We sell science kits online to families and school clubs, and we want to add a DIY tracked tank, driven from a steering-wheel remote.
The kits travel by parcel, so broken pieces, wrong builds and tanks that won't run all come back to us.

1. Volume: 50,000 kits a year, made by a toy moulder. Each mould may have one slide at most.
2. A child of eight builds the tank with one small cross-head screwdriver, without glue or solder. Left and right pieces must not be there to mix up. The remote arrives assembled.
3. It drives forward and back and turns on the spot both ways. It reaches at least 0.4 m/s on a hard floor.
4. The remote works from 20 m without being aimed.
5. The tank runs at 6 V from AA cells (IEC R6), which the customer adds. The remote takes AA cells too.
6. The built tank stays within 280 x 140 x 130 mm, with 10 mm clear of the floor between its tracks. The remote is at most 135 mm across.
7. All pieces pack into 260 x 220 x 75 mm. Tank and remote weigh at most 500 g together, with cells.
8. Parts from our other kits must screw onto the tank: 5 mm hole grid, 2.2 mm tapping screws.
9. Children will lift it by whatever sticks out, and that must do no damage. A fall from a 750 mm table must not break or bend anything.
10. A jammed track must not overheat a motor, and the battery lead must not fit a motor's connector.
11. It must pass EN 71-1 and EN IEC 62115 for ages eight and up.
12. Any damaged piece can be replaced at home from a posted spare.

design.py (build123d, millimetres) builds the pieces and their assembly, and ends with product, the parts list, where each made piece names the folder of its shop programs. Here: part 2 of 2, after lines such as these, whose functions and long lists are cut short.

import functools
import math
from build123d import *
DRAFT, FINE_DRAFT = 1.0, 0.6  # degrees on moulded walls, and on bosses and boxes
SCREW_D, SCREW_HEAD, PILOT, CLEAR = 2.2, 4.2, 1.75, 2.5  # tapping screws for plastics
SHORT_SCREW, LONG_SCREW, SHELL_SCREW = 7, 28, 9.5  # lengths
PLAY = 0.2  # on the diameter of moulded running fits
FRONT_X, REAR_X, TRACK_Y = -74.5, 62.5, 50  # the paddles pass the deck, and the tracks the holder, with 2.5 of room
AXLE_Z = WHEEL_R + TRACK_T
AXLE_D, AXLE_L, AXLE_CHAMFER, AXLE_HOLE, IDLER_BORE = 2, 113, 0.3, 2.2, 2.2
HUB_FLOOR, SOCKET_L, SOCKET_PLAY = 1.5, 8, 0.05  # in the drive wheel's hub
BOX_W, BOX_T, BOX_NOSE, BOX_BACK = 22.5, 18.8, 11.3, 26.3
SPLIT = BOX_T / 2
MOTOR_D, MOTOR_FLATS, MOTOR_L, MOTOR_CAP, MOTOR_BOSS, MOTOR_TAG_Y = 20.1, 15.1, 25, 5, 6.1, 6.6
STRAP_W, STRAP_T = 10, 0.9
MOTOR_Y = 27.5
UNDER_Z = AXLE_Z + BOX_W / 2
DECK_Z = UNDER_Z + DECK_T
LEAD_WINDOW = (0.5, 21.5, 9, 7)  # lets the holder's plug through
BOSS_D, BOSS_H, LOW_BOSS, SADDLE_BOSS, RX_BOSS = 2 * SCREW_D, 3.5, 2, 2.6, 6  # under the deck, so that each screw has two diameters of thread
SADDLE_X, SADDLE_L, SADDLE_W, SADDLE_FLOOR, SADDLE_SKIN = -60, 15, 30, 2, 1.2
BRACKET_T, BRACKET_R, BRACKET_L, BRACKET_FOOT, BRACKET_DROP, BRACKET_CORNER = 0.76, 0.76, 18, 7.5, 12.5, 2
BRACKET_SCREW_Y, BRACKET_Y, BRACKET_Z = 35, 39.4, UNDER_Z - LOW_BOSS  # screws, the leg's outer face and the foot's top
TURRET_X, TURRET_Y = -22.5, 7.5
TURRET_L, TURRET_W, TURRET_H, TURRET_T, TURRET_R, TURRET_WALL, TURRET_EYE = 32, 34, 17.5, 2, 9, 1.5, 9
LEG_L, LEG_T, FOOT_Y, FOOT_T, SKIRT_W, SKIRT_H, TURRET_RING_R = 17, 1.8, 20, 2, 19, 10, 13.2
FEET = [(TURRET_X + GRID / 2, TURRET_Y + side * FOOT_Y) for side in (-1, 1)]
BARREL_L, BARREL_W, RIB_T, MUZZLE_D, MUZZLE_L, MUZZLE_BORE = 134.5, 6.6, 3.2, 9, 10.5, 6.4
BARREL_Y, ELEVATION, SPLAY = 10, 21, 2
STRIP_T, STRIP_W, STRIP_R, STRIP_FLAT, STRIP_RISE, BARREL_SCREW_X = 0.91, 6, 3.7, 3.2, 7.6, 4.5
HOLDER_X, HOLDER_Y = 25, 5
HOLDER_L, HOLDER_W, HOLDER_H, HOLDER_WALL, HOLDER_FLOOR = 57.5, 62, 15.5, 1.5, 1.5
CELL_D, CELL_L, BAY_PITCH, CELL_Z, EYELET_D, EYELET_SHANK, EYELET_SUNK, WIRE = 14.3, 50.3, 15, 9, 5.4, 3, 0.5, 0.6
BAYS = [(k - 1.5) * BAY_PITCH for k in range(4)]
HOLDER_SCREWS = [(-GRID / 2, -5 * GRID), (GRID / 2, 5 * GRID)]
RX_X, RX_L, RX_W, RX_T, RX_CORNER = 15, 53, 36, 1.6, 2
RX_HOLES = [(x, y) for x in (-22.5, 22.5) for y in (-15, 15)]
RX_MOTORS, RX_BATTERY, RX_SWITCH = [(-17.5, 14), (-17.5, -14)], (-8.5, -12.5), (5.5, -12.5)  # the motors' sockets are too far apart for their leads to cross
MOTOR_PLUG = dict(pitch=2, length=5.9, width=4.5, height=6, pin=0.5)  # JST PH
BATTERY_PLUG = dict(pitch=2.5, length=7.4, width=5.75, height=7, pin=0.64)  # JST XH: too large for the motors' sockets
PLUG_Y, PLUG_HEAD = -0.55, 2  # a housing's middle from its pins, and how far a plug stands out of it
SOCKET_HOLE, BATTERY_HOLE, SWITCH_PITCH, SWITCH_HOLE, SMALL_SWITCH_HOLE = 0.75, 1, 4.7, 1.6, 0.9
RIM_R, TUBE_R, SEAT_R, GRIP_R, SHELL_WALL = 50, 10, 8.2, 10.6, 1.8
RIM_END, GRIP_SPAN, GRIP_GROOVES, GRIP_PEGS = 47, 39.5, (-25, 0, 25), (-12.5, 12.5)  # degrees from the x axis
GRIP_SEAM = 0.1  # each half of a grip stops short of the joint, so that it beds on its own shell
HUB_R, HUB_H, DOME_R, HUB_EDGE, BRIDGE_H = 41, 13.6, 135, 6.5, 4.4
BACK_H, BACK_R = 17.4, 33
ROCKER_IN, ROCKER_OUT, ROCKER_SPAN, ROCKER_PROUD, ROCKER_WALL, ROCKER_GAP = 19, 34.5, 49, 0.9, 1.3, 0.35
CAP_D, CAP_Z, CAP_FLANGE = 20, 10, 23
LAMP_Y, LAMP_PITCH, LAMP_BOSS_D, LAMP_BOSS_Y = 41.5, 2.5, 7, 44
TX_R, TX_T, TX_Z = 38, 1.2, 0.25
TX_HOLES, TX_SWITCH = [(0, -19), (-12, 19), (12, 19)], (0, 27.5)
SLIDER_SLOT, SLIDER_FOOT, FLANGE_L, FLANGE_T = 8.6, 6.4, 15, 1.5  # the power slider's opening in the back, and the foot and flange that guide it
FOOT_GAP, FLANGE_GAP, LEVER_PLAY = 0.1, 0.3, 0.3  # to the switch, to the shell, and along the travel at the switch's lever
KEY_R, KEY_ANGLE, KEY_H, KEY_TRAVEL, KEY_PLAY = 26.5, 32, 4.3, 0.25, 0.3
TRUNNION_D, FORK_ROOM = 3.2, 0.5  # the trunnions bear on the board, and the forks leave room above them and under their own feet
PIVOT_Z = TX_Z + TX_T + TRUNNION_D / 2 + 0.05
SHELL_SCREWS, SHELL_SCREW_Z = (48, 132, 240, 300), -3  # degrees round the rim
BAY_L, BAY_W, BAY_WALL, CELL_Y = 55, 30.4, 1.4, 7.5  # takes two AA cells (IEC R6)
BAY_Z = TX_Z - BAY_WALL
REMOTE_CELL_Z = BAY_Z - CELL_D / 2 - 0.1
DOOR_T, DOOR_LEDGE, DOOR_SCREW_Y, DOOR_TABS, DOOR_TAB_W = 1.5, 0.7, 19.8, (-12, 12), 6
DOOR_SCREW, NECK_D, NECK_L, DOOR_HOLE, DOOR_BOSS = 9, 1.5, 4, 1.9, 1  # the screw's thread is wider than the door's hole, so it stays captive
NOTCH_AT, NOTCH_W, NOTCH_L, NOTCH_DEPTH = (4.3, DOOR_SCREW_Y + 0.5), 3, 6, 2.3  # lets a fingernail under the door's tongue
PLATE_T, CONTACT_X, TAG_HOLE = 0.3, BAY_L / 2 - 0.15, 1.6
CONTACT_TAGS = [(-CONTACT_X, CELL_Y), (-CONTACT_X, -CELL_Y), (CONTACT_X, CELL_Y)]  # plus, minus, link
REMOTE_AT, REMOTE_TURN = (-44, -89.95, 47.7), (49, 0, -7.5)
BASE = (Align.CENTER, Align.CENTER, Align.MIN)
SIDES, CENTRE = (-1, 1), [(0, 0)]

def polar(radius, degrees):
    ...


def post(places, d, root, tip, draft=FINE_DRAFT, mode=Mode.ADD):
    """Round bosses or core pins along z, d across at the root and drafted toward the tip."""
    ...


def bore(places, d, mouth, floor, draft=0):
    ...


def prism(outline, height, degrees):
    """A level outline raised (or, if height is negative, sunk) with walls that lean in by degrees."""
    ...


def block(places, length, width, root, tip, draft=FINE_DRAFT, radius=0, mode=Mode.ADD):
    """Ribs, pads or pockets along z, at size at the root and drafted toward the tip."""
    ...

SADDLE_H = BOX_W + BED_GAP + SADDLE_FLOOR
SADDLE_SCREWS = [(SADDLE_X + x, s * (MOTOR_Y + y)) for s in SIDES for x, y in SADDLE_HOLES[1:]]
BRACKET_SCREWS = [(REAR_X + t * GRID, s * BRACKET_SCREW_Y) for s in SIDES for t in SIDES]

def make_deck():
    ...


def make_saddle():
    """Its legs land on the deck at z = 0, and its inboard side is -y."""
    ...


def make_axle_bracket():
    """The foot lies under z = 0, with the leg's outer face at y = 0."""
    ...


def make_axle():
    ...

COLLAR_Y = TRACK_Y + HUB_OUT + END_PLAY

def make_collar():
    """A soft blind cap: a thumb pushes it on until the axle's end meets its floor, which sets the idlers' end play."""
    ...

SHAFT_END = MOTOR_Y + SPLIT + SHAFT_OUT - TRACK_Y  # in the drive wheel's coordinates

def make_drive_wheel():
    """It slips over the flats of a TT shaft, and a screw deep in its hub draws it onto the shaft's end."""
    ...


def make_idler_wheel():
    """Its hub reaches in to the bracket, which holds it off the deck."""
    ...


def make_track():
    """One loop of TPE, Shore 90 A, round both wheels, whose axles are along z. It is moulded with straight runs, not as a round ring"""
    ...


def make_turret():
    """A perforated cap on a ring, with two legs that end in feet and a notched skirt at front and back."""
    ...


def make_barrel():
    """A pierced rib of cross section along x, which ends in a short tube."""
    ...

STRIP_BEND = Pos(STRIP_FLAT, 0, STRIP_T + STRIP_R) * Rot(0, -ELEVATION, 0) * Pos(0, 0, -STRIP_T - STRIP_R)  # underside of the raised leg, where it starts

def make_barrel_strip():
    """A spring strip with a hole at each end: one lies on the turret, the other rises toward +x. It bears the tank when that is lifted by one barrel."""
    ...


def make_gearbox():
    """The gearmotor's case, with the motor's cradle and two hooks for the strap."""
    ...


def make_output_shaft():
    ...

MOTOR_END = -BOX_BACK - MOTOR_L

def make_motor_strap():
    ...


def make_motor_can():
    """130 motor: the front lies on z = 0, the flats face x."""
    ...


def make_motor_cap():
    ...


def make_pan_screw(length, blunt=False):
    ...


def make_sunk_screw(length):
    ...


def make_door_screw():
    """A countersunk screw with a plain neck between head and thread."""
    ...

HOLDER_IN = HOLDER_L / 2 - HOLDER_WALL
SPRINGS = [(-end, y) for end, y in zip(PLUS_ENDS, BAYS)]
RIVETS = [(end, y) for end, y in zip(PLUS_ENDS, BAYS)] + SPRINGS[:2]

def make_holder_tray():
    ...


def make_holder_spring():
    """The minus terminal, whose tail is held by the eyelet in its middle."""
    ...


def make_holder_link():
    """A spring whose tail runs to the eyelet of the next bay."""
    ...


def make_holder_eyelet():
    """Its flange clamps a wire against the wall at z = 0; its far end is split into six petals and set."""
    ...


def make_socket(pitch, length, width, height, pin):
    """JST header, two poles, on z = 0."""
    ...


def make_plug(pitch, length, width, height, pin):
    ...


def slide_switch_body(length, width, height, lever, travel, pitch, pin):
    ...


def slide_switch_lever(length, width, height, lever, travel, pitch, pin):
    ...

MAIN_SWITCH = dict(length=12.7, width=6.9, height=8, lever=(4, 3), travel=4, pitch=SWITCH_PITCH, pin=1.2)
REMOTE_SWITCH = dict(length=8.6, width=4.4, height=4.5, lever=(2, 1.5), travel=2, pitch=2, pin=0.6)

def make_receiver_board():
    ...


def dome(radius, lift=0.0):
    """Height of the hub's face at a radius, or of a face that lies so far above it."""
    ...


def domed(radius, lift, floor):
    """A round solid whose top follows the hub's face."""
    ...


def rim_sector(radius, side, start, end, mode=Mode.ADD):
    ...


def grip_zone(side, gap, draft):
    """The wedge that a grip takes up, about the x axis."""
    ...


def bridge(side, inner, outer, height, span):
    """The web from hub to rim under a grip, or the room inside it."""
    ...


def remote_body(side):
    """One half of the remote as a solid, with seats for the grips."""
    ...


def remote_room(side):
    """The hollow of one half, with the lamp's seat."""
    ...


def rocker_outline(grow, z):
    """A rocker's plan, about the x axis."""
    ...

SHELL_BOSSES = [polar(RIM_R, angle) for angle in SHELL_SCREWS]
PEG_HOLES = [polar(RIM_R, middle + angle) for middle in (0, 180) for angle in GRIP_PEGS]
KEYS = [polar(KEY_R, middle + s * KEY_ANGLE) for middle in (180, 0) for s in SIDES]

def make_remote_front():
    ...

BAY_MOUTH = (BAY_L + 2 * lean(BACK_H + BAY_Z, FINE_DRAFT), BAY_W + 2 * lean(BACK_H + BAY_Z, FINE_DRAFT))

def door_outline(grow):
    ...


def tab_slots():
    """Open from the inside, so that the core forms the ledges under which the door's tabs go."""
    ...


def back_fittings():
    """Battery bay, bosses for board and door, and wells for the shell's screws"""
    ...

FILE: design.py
def back_openings():
    with BuildPart() as openings:
        block(CENTRE, *BAY_MOUTH, -BACK_H, BAY_Z, radius=1)
        block(CENTRE, BAY_L - 16, 1.2, BAY_Z, BAY_Z - 3, mode=Mode.SUBTRACT)  # rib between the cells
        extrude(door_outline(PLAY), DOOR_T)
        post([(0, DOOR_SCREW_Y)], SCREW_HEAD + 0.6, -BACK_H, DOOR_T + DOOR_BOSS - BACK_H)
        post([(0, DOOR_SCREW_Y)], PILOT, -BACK_H, DOOR_SCREW + 0.8 - BACK_H, 0)
        block([NOTCH_AT], NOTCH_W, NOTCH_L, -BACK_H, NOTCH_DEPTH - BACK_H, radius=0.8)
        block([(x - math.copysign(0.35, x), y) for x, y in CONTACT_TAGS], 1, 2.4, BAY_Z, TX_Z, 0)
        block([TX_SWITCH], SLIDER_SLOT, 4.7, -BACK_H, SHELL_WALL + 0.5 - BACK_H, 0, 0.6)
        post(SHELL_BOSSES, SCREW_HEAD + 0.8, -TUBE_R - 1, SHELL_SCREW_Z)
        post(SHELL_BOSSES, CLEAR, SHELL_SCREW_Z, -1, 0)
        post(PEG_HOLES, 2.1, -SEAT_R - 1, SHELL_WALL - SEAT_R + 1, 0)
    return openings.part


@functools.cache
def back_core():
    with BuildPart() as core:
        add(remote_room(-1))
        add(back_fittings(), mode=Mode.SUBTRACT)
    return core.part


def make_remote_back():
    with BuildPart() as proud:  # the bay and its bosses stand above the joint and carry the board
        add(back_fittings())
        split(bisect_by=Plane.XY, keep=Keep.TOP)
    with BuildPart() as shell:
        add(remote_body(-1))
        add([back_core(), tab_slots()], mode=Mode.SUBTRACT)
        add(proud.part)
        add(back_openings(), mode=Mode.SUBTRACT)
    return shell.part


def grip_room():
    with BuildPart() as room:
        rim_sector(SEAT_R + 0.05, 1, -GRIP_SPAN - 3, GRIP_SPAN + 3)
        add(bridge(1, HUB_R - 3, RIM_R, BRIDGE_H + 0.1, GRIP_SPAN + 3))
    return room.part


def grip_crease():
    """A ring round the rim that cuts a crease with rounded shoulders, deepest on the outside and running out toward the hub."""
    floor, reach = GRIP_R - 0.8, 5
    with BuildPart() as ring:
        with BuildSketch():
            with BuildLine():
                ThreePointArc((floor + 0.12, -0.5), (floor, 0), (floor + 0.12, 0.5))
                for s in SIDES:
                    ThreePointArc((floor + 0.12, s * 0.5), (floor + 1, s * reach / 2), (floor + 1.55, s * reach))
                Polyline((floor + 1.55, -reach), (floor + 3, -reach), (floor + 3, reach), (floor + 1.55, reach))
            make_face()
        revolve(axis=Axis.Y)
    return Pos(RIM_R - 0.55, 0, 0) * Rot(0, 90, 0) * ring.part


def make_grip():
    """Half of a grip, about the x axis; the same piece serves front and back on both sides."""
    crease = grip_crease()
    with BuildPart() as grip:
        rim_sector(GRIP_R, 1, -GRIP_SPAN - 1, GRIP_SPAN + 1)
        add(grip_zone(1, -0.05, -FINE_DRAFT), mode=Mode.INTERSECT)
        add([Rot(0, 0, angle) * crease for angle in GRIP_GROOVES], mode=Mode.SUBTRACT)
        add(grip_room(), mode=Mode.SUBTRACT)
        bore(CENTRE, 2 * HUB_R, 0, GRIP_R)
        split(bisect_by=Plane.XY.offset(GRIP_SEAM), keep=Keep.TOP)
        post([polar(RIM_R, angle) for angle in GRIP_PEGS], 2, SEAT_R + 0.5, SEAT_R - 2.3, 0)
    return grip.part


def rocker_body(wall):
    with BuildPart() as body:
        add(prism(rocker_outline(-wall, PIVOT_Z), HUB_H, FINE_DRAFT))
        add(domed(HUB_R, ROCKER_PROUD - wall, 0), mode=Mode.INTERSECT)
        if not wall:
            fillet(body.faces().sort_by(Axis.Z)[-1].edges(), 0.6)
    return body.part


def make_rocker():
    """It rocks about the x axis; a plunger under each end works a switch."""
    with BuildPart() as rocker:
        add(rocker_body(0))
        for inner, outer in ((ROCKER_IN - 2.8, ROCKER_IN + 1), (ROCKER_OUT - 1, ROCKER_OUT + 2.8)):  # trunnions
            with Locations(Location((inner, 0, PIVOT_Z), (0, 90, 0))):
                Cylinder(TRUNNION_D / 2, outer - inner, align=BASE)
        add(rocker_body(ROCKER_WALL), mode=Mode.SUBTRACT)
        post(KEYS[2:], 2.8, dome(KEY_R), TX_Z + TX_T + KEY_H + KEY_PLAY)
    return rocker.part


def make_centre_cap():
    r, foot = CAP_D / 2, CAP_Z - 1.2
    top = lambda radius, depth=0: (radius, dome(radius, ROCKER_PROUD - depth))
    with BuildPart() as cap:
        with BuildSketch(Plane.XZ) as profile:
            with BuildLine():
                ThreePointArc(top(0), top(r / 2), top(r - 0.05))
                Polyline(top(r - 0.05), (r, CAP_Z), (CAP_FLANGE / 2, CAP_Z), (CAP_FLANGE / 2, foot), (r - 1.3, foot), top(r - 1.4, 1.4))
                ThreePointArc(top(r - 1.4, 1.4), top(r / 2, 1.4), top(0, 1.4))
                Line(top(0, 1.4), top(0))
            make_face()
            fillet(profile.vertices().sort_by(Axis.Y)[-2], 0.8)
        revolve(axis=Axis.Z)
    return cap.part


def make_battery_door():
    """Two tabs hook under the back shell, and a captive screw holds the other edge"""
    inside, edge = DOOR_T - BACK_H, -BAY_W / 2 - DOOR_LEDGE
    with BuildPart() as door:
        extrude(door_outline(0), DOOR_T)
        block([(x, edge + 0.4) for x in DOOR_TABS], DOOR_TAB_W, 3.6, inside, inside + 1.3, 0)
        post([(0, DOOR_SCREW_Y)], SCREW_HEAD, inside, inside + DOOR_BOSS)
        bore([(0, DOOR_SCREW_Y)], SCREW_HEAD, -BACK_H, (SCREW_HEAD - DOOR_HOLE) / 2 - BACK_H, 45)
        bore([(0, DOOR_SCREW_Y)], DOOR_HOLE, -BACK_H, inside + DOOR_BOSS)
    return door.part


SLIDER_PROUD = 1
SLIDER_L = BACK_H + TX_Z - REMOTE_SWITCH["height"] - FOOT_GAP + SLIDER_PROUD
SLIDER_FLANGE = SLIDER_L - SLIDER_PROUD - SHELL_WALL - FLANGE_GAP - FLANGE_T


def make_power_slider():
    """It stands out of the back. Its foot rides on the switch and its flange in the shell; it grips the lever's flanks only, so it doesn't bend it"""
    lever_l, lever_w = REMOTE_SWITCH["lever"]
    with BuildPart() as slider:
        block(CENTRE, SLIDER_FOOT, 3.8, SLIDER_FLANGE, 0, radius=0.6)
        block(CENTRE, FLANGE_L, 5.6, SLIDER_FLANGE, SLIDER_FLANGE + FLANGE_T, radius=0.6)
        block(CENTRE, 5, 4.3, SLIDER_FLANGE + FLANGE_T, SLIDER_L, radius=0.6)
        block([(x, 0) for x in (-1.2, 1.2)], 1, 5, SLIDER_L, SLIDER_L - 0.4, 10, mode=Mode.SUBTRACT)  # for a fingernail
        block(CENTRE, lever_l + LEVER_PLAY, lever_w - 0.03, 0, 4.3, 0, mode=Mode.SUBTRACT)
    return slider.part


def transmitter_outline():
    """The board's corners, which clear the window and leave a tongue for a screw; an arc joins the last to the first."""
    right = [(4.5, -23), (7, -20.8), (14, -20.8), polar(TX_R, -ROCKER_SPAN - 4)]
    return [(-x, y) for x, y in reversed(right)] + right


def make_transmitter_board():
    corners = transmitter_outline()
    with BuildPart() as board:
        with BuildSketch():
            with BuildLine():
                Polyline(*corners)
                ThreePointArc(corners[-1], (0, TX_R), corners[0])
            make_face()
        extrude(amount=TX_T, dir=(0, 0, 1))
        bore(TX_HOLES, CLEAR, 0, TX_T)
        bore(CONTACT_TAGS, TAG_HOLE, 0, TX_T)
        bore([(TX_SWITCH[0] + k * REMOTE_SWITCH["pitch"], TX_SWITCH[1]) for k in (-1, 0, 1)], SMALL_SWITCH_HOLE, 0, TX_T)
    return board.part


# ---------------------------------------------------------------- Bought parts of the remote


def make_key_body():
    with BuildPart() as body:
        block(CENTRE, 6, 6, 0, 3.5, 0)
        bore(CENTRE, 3.7, 3.5, 2.2)
        block([(s * 3.75, t * 2.25) for s in SIDES for t in SIDES], 1.5, 0.7, 0, 0.3, 0)
    return body.part


def make_key_button():
    with BuildPart() as button:
        post(CENTRE, 3.5, 2.7, KEY_H, 0)
    return button.part


def make_lamp():
    with BuildPart() as lamp:
        post(CENTRE, 3, 0, 5.16, 0)
        fillet(lamp.edges().group_by(Axis.Z)[-1], 1.45)
        post(CENTRE, 3.8, 0, 1, 0)
        block([(s * LAMP_PITCH / 2, 0) for s in SIDES], 0.5, 0.5, 0, -7, 0)
    return lamp.part


def make_cell():
    with BuildPart() as cell:
        post(CENTRE, CELL_D, 0, CELL_L - 1.2, 0)
        chamfer(cell.edges().filter_by(GeomType.CIRCLE), 0.45)
        post(CENTRE, 5.1, 0, CELL_L, 0)
    return cell.part


PIP_H = 0.7
SPRING_L = BAY_L - CELL_L - 2 * PLATE_T - PIP_H


def contact(pips, springs, tag):
    """A cell contact: its back lies on z = 0, and its solder tag points to +y. pips, springs and tag are places along x."""
    places, rise = pips + springs, TX_Z + TX_T + 0.8 - REMOTE_CELL_Z
    with BuildPart() as plate:
        block([(sum(places) / len(places), 0.5)], max(places) - min(places) + 11, 12, 0, PLATE_T, 0, 1)
        block([(tag, rise / 2)], TAG_HOLE - 0.1, rise, 0, PLATE_T, 0)
        for x in pips:
            post([(x, 0)], 5, PLATE_T, PLATE_T + PIP_H, 35)
        for x in springs:
            post([(x, 0)], 8.5, PLATE_T, PLATE_T + SPRING_L, 25)
            bore([(x, 0)], 7.3, PLATE_T, PLATE_T + SPRING_L, 25)
    return plate.part


def make_plus_contact():
    return contact([0], [], 0)


def make_minus_contact():
    return contact([], [0], 0)


def make_link_contact():
    return contact([CELL_Y], [-CELL_Y], -CELL_Y)


# ---------------------------------------------------------------- Places

FLIP = Rot(180, 0, 0)


def outward(side, x, y):
    """On an axle, with z pointing out of the tank's left (-1) or right (1) side and x forward."""
    return Plane((x, side * y, AXLE_Z), x_dir=(-1, 0, 0), z_dir=(0, side, 0)).location


def on_end_wall(end, y):
    """Inside the holder's front (-1) or rear (1) wall, on a cell's axis."""
    return HOLDER * Location((end * HOLDER_IN, y, CELL_Z), (0, -90 * end, 0))


def in_bay(end, y):
    return REMOTE * Plane((end * BAY_L / 2, y, REMOTE_CELL_Z), x_dir=(0, -end, 0), z_dir=(-end, 0, 0)).location


def point(place, *xyz):
    return [round(v, 3) for v in (place * Pos(*xyz)).position]


def way(place, *xyz):
    return [round(v, 4) for v in (place * Pos(*xyz)).position - place.position]


GEARBOXES = [outward(s, FRONT_X, MOTOR_Y - SPLIT) for s in SIDES]
MOTORS = [box * Location((-BOX_BACK, 0, SPLIT), (0, 90, 0)) for box in GEARBOXES]
STRIPS = [Location((TURRET_X, TURRET_Y + s * BARREL_Y, DECK_Z + TURRET_H), (0, 0, 180 - s * SPLAY)) for s in SIDES]
HOLDER = Pos(HOLDER_X, HOLDER_Y, DECK_Z)
RECEIVER = Pos(RX_X, 0, UNDER_Z - RX_BOSS) * FLIP
SOCKETS = [RECEIVER * Location((x, y, RX_T), (0, 0, 90)) for x, y in RX_MOTORS]
BATTERY_SOCKET = RECEIVER * Pos(*RX_BATTERY, RX_T)
MAIN_SWITCH_AT = RECEIVER * Location((*RX_SWITCH, RX_T), (0, 0, 180))
REMOTE = Location(REMOTE_AT, REMOTE_TURN)
KEY_PLACES = [REMOTE * Pos(x, y, TX_Z + TX_T) for x, y in KEYS]
REMOTE_SWITCH_AT = REMOTE * Pos(*TX_SWITCH, TX_Z) * FLIP
GRIPS = [REMOTE * face * Rot(0, 0, turn) for face in (Location(), FLIP) for turn in (180, 0)]

if __name__ == "__main__":
    gearbox, output_shaft, strap, can, cap = make_gearbox(), make_output_shaft(), make_motor_strap(), make_motor_can(), make_motor_cap()
    saddle, bracket, collar, drive_wheel, idler_wheel, track = make_saddle(), make_axle_bracket(), make_collar(), make_drive_wheel(), make_idler_wheel(), make_track()
    barrel, strip, eyelet, link = make_barrel(), make_barrel_strip(), make_holder_eyelet(), make_holder_link()
    socket, plug = make_socket(**MOTOR_PLUG), make_plug(**MOTOR_PLUG)
    grip, rocker, key_body, key_button, cell = make_grip(), make_rocker(), make_key_body(), make_key_button(), make_cell()
    short_screw, long_screw = make_pan_screw(SHORT_SCREW, blunt=True), make_pan_screw(LONG_SCREW, blunt=True)
    shell_screw, sunk_screw = make_pan_screw(SHELL_SCREW), make_sunk_screw(SHORT_SCREW)
    assembly = Compound(children=[
        Pos(0, 0, UNDER_Z) * make_deck(),  # Deck-1
        *[box * gearbox for box in GEARBOXES],  # Gearbox
        *[box * output_shaft for box in GEARBOXES],  # Output shaft
        *[motor * can for motor in MOTORS],  # Motor can
        *[motor * cap for motor in MOTORS],  # Motor end cap
        *[box * strap for box in GEARBOXES],  # Motor strap
        *[Location((SADDLE_X, s * MOTOR_Y, UNDER_Z), (0, 0, 90 - 90 * s)) * saddle for s in SIDES],  # Saddle
        *[Pos(x, y, UNDER_Z - SADDLE_H) * FLIP * long_screw for x, y in SADDLE_SCREWS],  # Saddle screw
        *[outward(s, FRONT_X, TRACK_Y) * drive_wheel for s in SIDES],  # Drive wheel
        *[outward(s, FRONT_X, TRACK_Y + SHAFT_END + HUB_FLOOR) * short_screw for s in SIDES],  # Wheel screw
        *[Location((REAR_X, s * BRACKET_Y, BRACKET_Z), (0, 0, 90 - 90 * s)) * bracket for s in SIDES],  # Axle bracket
        *[Pos(x, y, BRACKET_Z - BRACKET_T) * FLIP * short_screw for x, y in BRACKET_SCREWS],  # Bracket screw
        outward(1, REAR_X, 0) * make_axle(),  # Axle-1
        *[outward(s, REAR_X, COLLAR_Y) * collar for s in SIDES],  # Collar
        *[outward(s, REAR_X, TRACK_Y) * idler_wheel for s in SIDES],  # Idler wheel
        *[outward(s, (FRONT_X + REAR_X) / 2, TRACK_Y) * track for s in SIDES],  # Track
        Pos(TURRET_X, TURRET_Y, DECK_Z) * make_turret(),  # Turret-1
        *[Pos(x, y, DECK_Z + FOOT_T) * short_screw for x, y in FEET],  # Turret screw
        *[place * strip for place in STRIPS],  # Barrel strip
        *[place * Pos(0, 0, STRIP_T) * short_screw for place in STRIPS],  # Strip screw
        *[place * STRIP_BEND * Pos(STRIP_RISE - BARREL_SCREW_X, 0, STRIP_T + BARREL_W / 2) * barrel for place in STRIPS],  # Barrel
        *[place * STRIP_BEND * Pos(STRIP_RISE, 0, 0) * FLIP * short_screw for place in STRIPS],  # Barrel screw
        HOLDER * make_holder_tray(),  # Battery holder-1
        on_end_wall(*SPRINGS[0]) * make_holder_spring(),  # Holder spring-1
        *[on_end_wall(end, y) * eyelet for end, y in RIVETS],  # Holder eyelet
        *[on_end_wall(end, y) * link for end, y in SPRINGS[1:]],  # Holder link
        *[HOLDER * Pos(x, y, HOLDER_FLOOR) * sunk_screw for x, y in HOLDER_SCREWS],  # Holder screw
        RECEIVER * make_receiver_board(),  # Receiver board-1
        *[RECEIVER * Pos(x, y, RX_T) * short_screw for x, y in RX_HOLES],  # Receiver screw
        *[place * socket for place in SOCKETS],  # Socket
        *[place * plug for place in SOCKETS],  # Plug
        BATTERY_SOCKET * make_socket(**BATTERY_PLUG),  # Battery socket-1
        BATTERY_SOCKET * make_plug(**BATTERY_PLUG),  # Battery plug-1
        MAIN_SWITCH_AT * slide_switch_body(**MAIN_SWITCH),  # Main switch-1
        MAIN_SWITCH_AT * slide_switch_lever(**MAIN_SWITCH),  # Main switch lever-1
        REMOTE * make_remote_front(),  # Remote front-1
        REMOTE * make_remote_back(),  # Remote back-1
        *[place * grip for place in GRIPS],  # Grip
        *[REMOTE * Rot(0, 0, turn) * rocker for turn in (180, 0)],  # Rocker
        REMOTE * make_centre_cap(),  # Centre cap-1
        *[REMOTE * Pos(x, y, SHELL_SCREW_Z) * FLIP * shell_screw for x, y in SHELL_BOSSES],  # Shell screw
        REMOTE * Pos(0, 0, TX_Z) * make_transmitter_board(),  # Transmitter board-1
        *[REMOTE * Pos(x, y, TX_Z + TX_T) * short_screw for x, y in TX_HOLES],  # Transmitter screw
        *[place * key_body for place in KEY_PLACES],  # Key switch
        *[place * key_button for place in KEY_PLACES],  # Key button
        REMOTE * Location((0, LAMP_Y, 0), (-90, 0, 0)) * make_lamp(),  # Lamp-1
        REMOTE_SWITCH_AT * slide_switch_body(**REMOTE_SWITCH),  # Remote switch-1
        REMOTE_SWITCH_AT * slide_switch_lever(**REMOTE_SWITCH),  # Remote switch lever-1
        REMOTE_SWITCH_AT * Pos(-REMOTE_SWITCH["travel"] / 2, 0, REMOTE_SWITCH["height"] + FOOT_GAP) * make_power_slider(),  # Power slider-1
        in_bay(-1, CELL_Y) * make_plus_contact(),  # Plus contact-1
        in_bay(-1, -CELL_Y) * make_minus_contact(),  # Minus contact-1
        in_bay(1, 0) * make_link_contact(),  # Link contact-1
        *[in_bay(end, end * CELL_Y) * Pos(0, 0, PLATE_T + SPRING_L) * cell for end in SIDES],  # Remote cell
        REMOTE * make_battery_door(),  # Battery door-1
        REMOTE * Pos(0, DOOR_SCREW_Y, -BACK_H) * FLIP * make_door_screw(),  # Door screw-1
    ])

    UP, DOWN = [0, 0, 1], [0, 0, -1]
    FACE, REAR = way(REMOTE, 0, 0, 1), way(REMOTE, 0, 0, -1)
    PICK_UP = 50
    LEAD_D = 1.1  # 26 AWG, over the insulation
    NAMES = {1: "left", 2: "right"}
    KEY_NAMES = ["forward key", "back key", "turn right key", "turn left key"]
    ROCK = round(math.degrees(math.atan((KEY_TRAVEL + KEY_PLAY) / abs(KEYS[0][1]))), 2)

    def copies(name, count, first=1):
        return [f"{name}-{k}" for k in range(first, first + count)]

    def put(names, direction=None, travel=30, **more):
        return {"put": [names] if isinstance(names, str) else names, **({"from": direction, "travel": travel} if direction else {}), **more}

    def made(name, material, finish, **more):
        return {name: {"folder": name.lower().replace(" ", "_"), "material": material, "finish": finish, **more}}

    def bought(name, material, finish, grams, **more):
        return {"bought": name, "material": material, "finish": finish, "grams": grams, **more}

    def tapping(kind, length, grams, thread_from=0):
        thread = {"male": True, "d": SCREW_D, "pitch": -0.98, "from": [0, 0, thread_from], "to": [0, 0, -length]}
        return bought(f"{kind} tapping screw {SCREW_D} x {length}, blunt point", "steel", "zinc steel", grams, threads=[thread])

    def gearmotor(n):
        return [f"{name}-{n}" for name in ("Gearbox", "Output shaft", "Motor can", "Motor end cap", "Motor strap")]

    def poles(socket, size):
        """Where the two leads leave a plug."""
        return [point(socket, s * size["pitch"] / 2, PLUG_Y, size["height"] + PLUG_HEAD) for s in SIDES]

    def barrel_steps(n):
        under = way(STRIPS[n - 1] * STRIP_BEND, 0, 0, -1)
        return {"group": f"{NAMES[n]} barrel", "steps": [put(f"Barrel-{n}"), put(f"Barrel strip-{n}", under, 10), put(f"Barrel screw-{n}", under, 10)]}

    def lead(finish, *stops):
        return {"d": LEAD_D, "finish": finish, "through": [["frame", list(at), list(heading)] for at, heading in stops]}

    def motor_leads(side):
        """Both run up between the motor and its strap, which takes any pull; red ends on the upper tag and black on the lower."""
        tag_x, tag_y = FRONT_X - MOTOR_END + 2.2, side * (MOTOR_Y - 1)
        near, far = sorted(poles(SOCKETS[side > 0], MOTOR_PLUG), key=lambda p: -abs(p[1]))
        tuck_y, outboard = side * (MOTOR_Y - (MOTOR_FLATS + LEAD_D) / 2), (0, side, 0)

        def tucked(pin, x):
            return [(pin, DOWN), ((pin[0] - 4, pin[1], pin[2] - 4), (-1, 0, 0)), ((x + 5, pin[1] - side * 4, 19.5), (-1, 0, 0)), ((x, tuck_y - side * 4.2, 19.2), outboard),
                    *[((x, tuck_y, AXLE_Z + s * STRAP_W / 2), UP) for s in SIDES]]

        return [
            lead("red pvc", *tucked(near, tag_x - 12), *[((tag_x - back, tuck_y, 36.8), (1, 0, 0)) for back in (8, 4.2)], ((tag_x, tuck_y + side * 4, 35.4), (0, side, -0.35)),
                 ((tag_x, tag_y, AXLE_Z + MOTOR_TAG_Y), (0, side, -0.2))),
            lead("black pvc", *tucked(far, tag_x - 14), ((tag_x - 9.5, tuck_y - side * 1.6, 37.6), (1, 0, 0)), ((tag_x - 3, tuck_y - side * 1.8, 36.4), (1, 0, -0.6)),
                 ((tag_x, tuck_y + side * 0.8, 30), (0, side * 0.4, -1)), ((tag_x, tag_y, AXLE_Z - MOTOR_TAG_Y), (0, side, -0.5)))]

    MOTOR = "TT gearmotor 48:1, 3-6 V, 200 rpm, single shaft on the side of the peg, 130 motor strapped in a cradle"
    CELL_HOLDER = "battery holder 4 x AA, 57.5 x 62 x 15.5, leads, 6 V"
    MAIN = "slide switch SPDT, 12.7 x 6.9, 4 mm travel, lever 4, 3 A"
    SMALL = "slide switch SPDT, 8.6 x 4.4, 2 mm travel, lever 4"
    KEY = "tactile switch 6 x 6 x 4.3, surface mount, 3.5 N"
    YELLOW, GEARBOX_YELLOW, RED, BLACK = "#ffb614 plastic", "#f2d22e plastic", "#d2232a plastic", "#2b2c2e plastic"
    HOLDER_PARTS = ["Battery holder-1", "Holder spring-1", *copies("Holder link", 3), *copies("Holder eyelet", len(RIVETS))]
    MINUS_PIN, PLUS_PIN = poles(BATTERY_SOCKET, BATTERY_PLUG)
    TERMINAL_X, TERMINAL_Z = HOLDER_X - HOLDER_IN + 0.3, DECK_Z + CELL_Z - 2
    LEAD_X, LEAD_Y = HOLDER_X - HOLDER_IN + 0.7, LEAD_WINDOW[1]

    product = {
        "name": "Radio-controlled tracked tank kit",
        "yearly": 50000,
        "pieces": {
            **made("Deck", "ABS", "#5fd838 plastic"),
            **made("Saddle", "ABS", "#b81f1f plastic"),
            **made("Drive wheel", "ABS", "#ffa50f plastic"),
            **made("Idler wheel", "ABS", "#ffa50f plastic"),
            **made("Track", "TPE", "#26272a plastic"),
            **made("Axle bracket", "steel DC01", "zinc steel"),
            **made("Axle", "bolt steel 23MnB4", "zinc steel"),
            **made("Collar", "LDPE", "#ffa50f plastic"),
            **made("Turret", "ABS", YELLOW),
            **made("Barrel", "TPE", YELLOW),
            **made("Barrel strip", "stainless spring steel 301", "stainless steel"),
            **made("Receiver board", "FR4", "green plastic"),
            **made("Remote front", "ABS", BLACK),
            **made("Remote back", "ABS", BLACK),
            **made("Battery door", "ABS", BLACK),
            **made("Grip", "ABS", RED),
            **made("Rocker", "ABS", RED),
            **made("Centre cap", "ABS", RED),
            **made("Power slider", "ABS", RED),
            **made("Transmitter board", "FR4", "green plastic"),
            "Gearbox": bought(MOTOR, "abs", GEARBOX_YELLOW, 11),
            "Output shaft": bought(MOTOR, "nylon", "white plastic", 0.8),
            "Motor can": bought(MOTOR, "steel", "zinc steel", 15),
            "Motor end cap": bought(MOTOR, "nylon", "#a8402a plastic", 2),
            "Motor strap": bought(MOTOR, "pc", "clear", 0.4, flexible=True),
            "Battery holder": bought(CELL_HOLDER, "PP", "#141517 plastic", 11),
            "Holder spring": bought(CELL_HOLDER, "spring steel, nickel plated", "nickel", 0.2, flexible=True),
            "Holder link": bought(CELL_HOLDER, "spring steel, nickel plated", "nickel", 0.22, flexible=True),
            "Holder eyelet": bought(CELL_HOLDER, "brass", "brass", 0.15),
            "Socket": bought("JST PH socket B2B-PH-K, 2 poles, keyed, 2 A", "nylon", "white plastic", 0.12),
            "Plug": bought("JST PH plug PHR-2, 2 poles, keyed, 2 A", "nylon", "white plastic", 0.12),
            "Battery socket": bought("JST XH socket B2B-XH-A, 2 poles, keyed, 3 A", "nylon", "white plastic", 0.25),
            "Battery plug": bought("JST XH plug XHP-2, 2 poles, keyed, 3 A", "nylon", "white plastic", 0.2),
            "Main switch": bought(MAIN, "zinc steel", "zinc steel", 1.54),
            "Main switch lever": bought(MAIN, "pom", "black plastic", 0.3),
            "Remote switch": bought(SMALL, "zinc steel", "zinc steel", 0.37),
            "Remote switch lever": bought(SMALL, "pom", "black plastic", 0.04),
            "Key switch": bought(KEY, "pa6", "black plastic", 0.25),
            "Key button": bought(KEY, "pom", "grey plastic", 0.025),
            "Lamp": bought("red LED lamp, T-1 (3 mm), 2 V 4 mA, leads cut to 7", "epoxy", "#a3161c plastic", 0.1),
            "Remote cell": {"bought": "CELL AA", "grams": 23},
            "Plus contact": bought("AA battery contact, plus plate with solder tag", "steel, nickel plated", "nickel", 0.4),
            "Minus contact": bought("AA battery contact, conical spring 8 mm free, with solder tag", "spring steel, nickel plated", "nickel", 0.6, flexible=True),
            "Link contact": bought("AA battery contact, double, plate and conical spring 8 mm free", "spring steel, nickel plated", "nickel", 1, flexible=True),
            "Shell screw": {"bought": f"TAPPING {SCREW_D}x{SHELL_SCREW}"},
            "Saddle screw": tapping("pan head", LONG_SCREW, 0.8),
            **{f"{name} screw": tapping("pan head", SHORT_SCREW, 0.3) for name in ("Wheel", "Bracket", "Turret", "Strip", "Barrel", "Receiver", "Transmitter")},
            "Holder screw": tapping("countersunk", SHORT_SCREW, 0.2, -1),
            "Door screw": tapping("captive necked countersunk", DOOR_SCREW, 0.2, -NECK_L),
        },
        "bodies": {
            "frame": ["Deck-1"],
            "remote": [
                "Remote back-1", "Remote front-1", *copies("Grip", 4), "Centre cap-1", *copies("Shell screw", 4), "Transmitter board-1", *copies("Transmitter screw", 3),
                *copies("Key switch", 4), "Lamp-1", "Remote switch-1", "Plus contact-1", "Minus contact-1", "Link contact-1", *copies("Remote cell", 2), "Battery door-1", "Door screw-1"],
            **{f"{side} {body}": [f"{name}-{n}" for name in names] for n, side in NAMES.items() for body, names in (
                ("drive", ("Output shaft", "Drive wheel", "Wheel screw")), ("idler", ("Idler wheel",)), ("rocker", ("Rocker",)))},
            **{name: [f"Key button-{k}"] for k, name in enumerate(KEY_NAMES, 1)},
            "main switch": ["Main switch lever-1"],
            "remote switch": ["Remote switch lever-1", "Power slider-1"],
        },
        # A plug is pushed in by hand and holds by its contacts and flanks
        "joins": [
            *[[name, "Axle-1", "press"] for name in copies("Collar", 2)],
            *[[name, "Receiver board-1", "solder"] for name in (*copies("Socket", 2), "Battery socket-1", "Main switch-1")],
            *[[f"Plug-{n}", f"Socket-{n}", "press"] for n in NAMES],
            ["Battery plug-1", "Battery socket-1", "press"],
            *[[name, "Transmitter board-1", "solder"] for name in (*copies("Key switch", 4), "Lamp-1", "Remote switch-1", "Plus contact-1", "Minus contact-1", "Link contact-1")],
            *[[name, "Remote front-1", "glue"] for name in ("Centre cap-1", *copies("Grip", 2))],
            *[[name, "Remote back-1", "glue"] for name in copies("Grip", 2, 3)],
            ["Power slider-1", "Remote switch lever-1", "press"],
        ],
        "joints": [
            *[{"name": f"{side} {body}", "type": "hinge", "on": "frame", "moves": f"{side} {body}", "at": at, "axis": [0, -1, 0]}
              for side, s, box in zip(NAMES.values(), SIDES, GEARBOXES) for body, at in (("drive", point(box, 0, 0, BOX_T)), ("idler", [REAR_X, s * TRACK_Y, AXLE_Z]))],
            {"name": "remote", "type": "slide", "on": "frame", "moves": "remote", "at": list(REMOTE_AT), "axis": FACE, "range": [0, PICK_UP], "loose": True},
            *[{"name": f"{side} rocker", "type": "hinge", "on": "remote", "moves": f"{side} rocker", "at": point(REMOTE, s * KEY_R, 0, PIVOT_Z), "axis": way(REMOTE, -1, 0, 0), "range": [-ROCK, ROCK]}
              for side, s in zip(NAMES.values(), SIDES)],
            *[{"name": name, "type": "slide", "on": "remote", "moves": name, "at": point(place, 0, 0, KEY_H), "axis": REAR, "range": [0, KEY_TRAVEL]} for name, place in zip(KEY_NAMES, KEY_PLACES)],
            *[{"name": name, "type": "slide", "on": body, "moves": name, "at": point(place, 0, 0, size["height"]), "axis": way(place, 1, 0, 0), "range": [0, size["travel"]]}
              for name, body, place, size in (("main switch", "frame", MAIN_SWITCH_AT, MAIN_SWITCH), ("remote switch", "remote", REMOTE_SWITCH_AT, REMOTE_SWITCH))],
        ],
        "couples": [{"follows": f"{side} idler", "drive": f"{side} drive", "between": [f"Idler wheel-{n}", f"Drive wheel-{n}"], "belt": f"Track-{n}"} for n, side in NAMES.items()],
        "followers": [{"joint": name, "between": [f"Key button-{k}", f"Rocker-{(k + 1) // 2}"], "toward": -1} for k, name in enumerate(KEY_NAMES, 1)],
        # The gearmotor stalls at 0.08 N m, and a quarter of that may last
        "drives": [{"joint": f"{side} drive", "by": [f"Gearbox-{n}", f"Output shaft-{n}"], "rated": 0.02, "peak": 0.08, "speed": 1200} for n, side in NAMES.items()],
        # The wheels roll inside their tracks, which lie on the floor
        "rolls": {"along": [-1, 0, 0], "wheels": [[f"{side} {body}", f"{body.title()} wheel-{n}"] for n, side in NAMES.items() for body in ("drive", "idler")]},
        # 6 V, 2.1 A at most: four AA cells in the holder > battery plug (3 A) > main switch > resettable fuse > two current-sensing H-bridges of 4 A and, through a diode, the regulator.
        # 3.3 V, 25 mA: regulator > controller and 2.4 GHz radio with its printed aerial. The controller stops both bridges when the signal is lost, or one command is held for a minute.
        # It keeps a motor off for a minute once that draws over 0.55 A for 2 s, and both motors once the cells sag below 4 V for 2 s.
        # Left motor, 0.16 A free and 1 A stalled: bridge A > its own resettable fuse, which holds the 0.5 A of a turn on the spot > left plug (2 A) > two 26 AWG leads. Right motor: bridge B, likewise.
        # 3 V, 25 mA, in the remote: two AA cells > contacts soldered into the board > resettable fuse > switch > controller, radio, lamp and four keys.
        "cables": [
            lead("red pvc", ((TERMINAL_X, HOLDER_Y + BAYS[3] - 2.5, TERMINAL_Z), (0.2, -0.4, -0.9)), *[((LEAD_X, LEAD_Y + 1.8, z), DOWN) for z in (DECK_Z + 2, UNDER_Z - 1)],
                 ((7, 28, 32), (1, 0.15, -0.55)), ((20.5, 28, 25), (1, 0, -0.15)), ((28, 24.5, 26), (0, -1, 0)), ((22, 20, 24), (-1, -0.1, -0.4)),
                 ((PLUS_PIN[0] + 5, PLUS_PIN[1] + 2, PLUS_PIN[2] - 4), (-1, -0.4, -0.1)), (PLUS_PIN, UP)),
            lead("black pvc", ((TERMINAL_X, HOLDER_Y + BAYS[0] - 4.8, TERMINAL_Z), (0.2, 0, -1)), *[((LEAD_X, y, DECK_Z + 1.6), (0, 1, 0)) for y in (HOLDER_Y + BAYS[0], LEAD_Y - 4)],
                 ((LEAD_X, LEAD_Y + 0.4, UNDER_Z - 1), DOWN), ((MINUS_PIN[0], LEAD_Y, MINUS_PIN[2]), DOWN), ((MINUS_PIN[0], (LEAD_Y + MINUS_PIN[1]) / 2, MINUS_PIN[2] - 4.2), (0, -1, 0)), (MINUS_PIN, UP)),
            *motor_leads(-1), *motor_leads(1),
        ],

        "order": [
            barrel_steps(1), barrel_steps(2),
            {"group": "axle", "steps": [put("Axle-1"), put("Collar-1", [0, -1, 0], 10), put("Idler wheel-1", [0, 1, 0], AXLE_L + 5)]},
            {"group": "receiver", "steps": [put("Receiver board-1"), put([*copies("Socket", 2), "Battery socket-1"], DOWN, 10), put(["Main switch-1", "Main switch lever-1"], DOWN, 10)]},
            {"group": "remote face", "steps": [put("Remote front-1"), put("Centre cap-1", REAR, 20), put(copies("Rocker", 2), REAR, 20)]},
            {"group": "transmitter", "steps": [
                put("Transmitter board-1"), *[put([f"Key switch-{k}", f"Key button-{k}"], FACE, 10) for k in range(1, 5)],
                put(["Remote switch-1", "Remote switch lever-1"], REAR, 10), put("Power slider-1", REAR, 10), put("Lamp-1", REAR, 10)]},
            {"group": "remote", "steps": [
                put("Remote back-1"), put("@transmitter", FACE, 20), put(copies("Transmitter screw", 3), FACE, 12), put(["Plus contact-1", "Minus contact-1", "Link contact-1"], REAR, 25),
                put("@remote face", FACE, 20), put(copies("Shell screw", 4), REAR, 20), put(copies("Grip", 2), FACE, 15), put(copies("Grip", 2, 3), REAR, 15),
                put(copies("Remote cell", 2), REAR, 20),
                put("Battery door-1", way(REMOTE, 0, 1, -0.5), 20, turn={"at": point(REMOTE, 0, -BAY_W / 2 - DOOR_LEDGE, DOOR_T - BACK_H), "axis": way(REMOTE, -1, 0, 0), "angle": 25}),
                put("Door screw-1", REAR, 10)]},
            put("Deck-1"), put(gearmotor(1), DOWN), put(gearmotor(2), DOWN), put(copies("Saddle", 2), DOWN), put(copies("Saddle screw", 4), DOWN, 35),
            put(copies("Axle bracket", 2), DOWN, 15), put(copies("Bracket screw", 4), DOWN, 20), put("@axle", [0, -1, 0], 110), put("Idler wheel-2", [0, 1, 0], 25), put("Collar-2", [0, 1, 0], 10),
            *[put(name, [0, s, 0], 25) for n, s in zip(NAMES, SIDES) for name in (f"Drive wheel-{n}", f"Wheel screw-{n}")],
            put(HOLDER_PARTS, UP), put(copies("Holder screw", 2), UP, 25),
            put("@receiver", DOWN), put(copies("Receiver screw", 4), DOWN, 15), put([*copies("Plug", 2), "Battery plug-1"], DOWN, 12),
            put("Turret-1", UP), put(copies("Turret screw", 2), UP, 25), put("@left barrel", UP), put("@right barrel", UP), put(copies("Strip screw", 2), UP, 15),
            put("Track-1", in_place="wound"), put("Track-2", in_place="wound"),  # each loop is stretched over its wheels
            put("@remote", FACE, 60),
        ],
        "show": [
            {"move": {"remote": PICK_UP}, "seconds": 0.6},
            {"move": {"main switch": MAIN_SWITCH["travel"], "remote switch": REMOTE_SWITCH["travel"]}, "light": True, "seconds": 0.3},
            {"move": {"left rocker": ROCK}, "seconds": 0.2},
            {"move": {"roll": 300}, "seconds": 2.2},
            {"move": {"left rocker": -ROCK}, "seconds": 0.2},
            {"move": {"roll": 0}, "seconds": 2.2},
            {"move": {"left rocker": 0}, "seconds": 0.2},
        ],
        "spec": {"grams": 320, "volts": 6},
    }
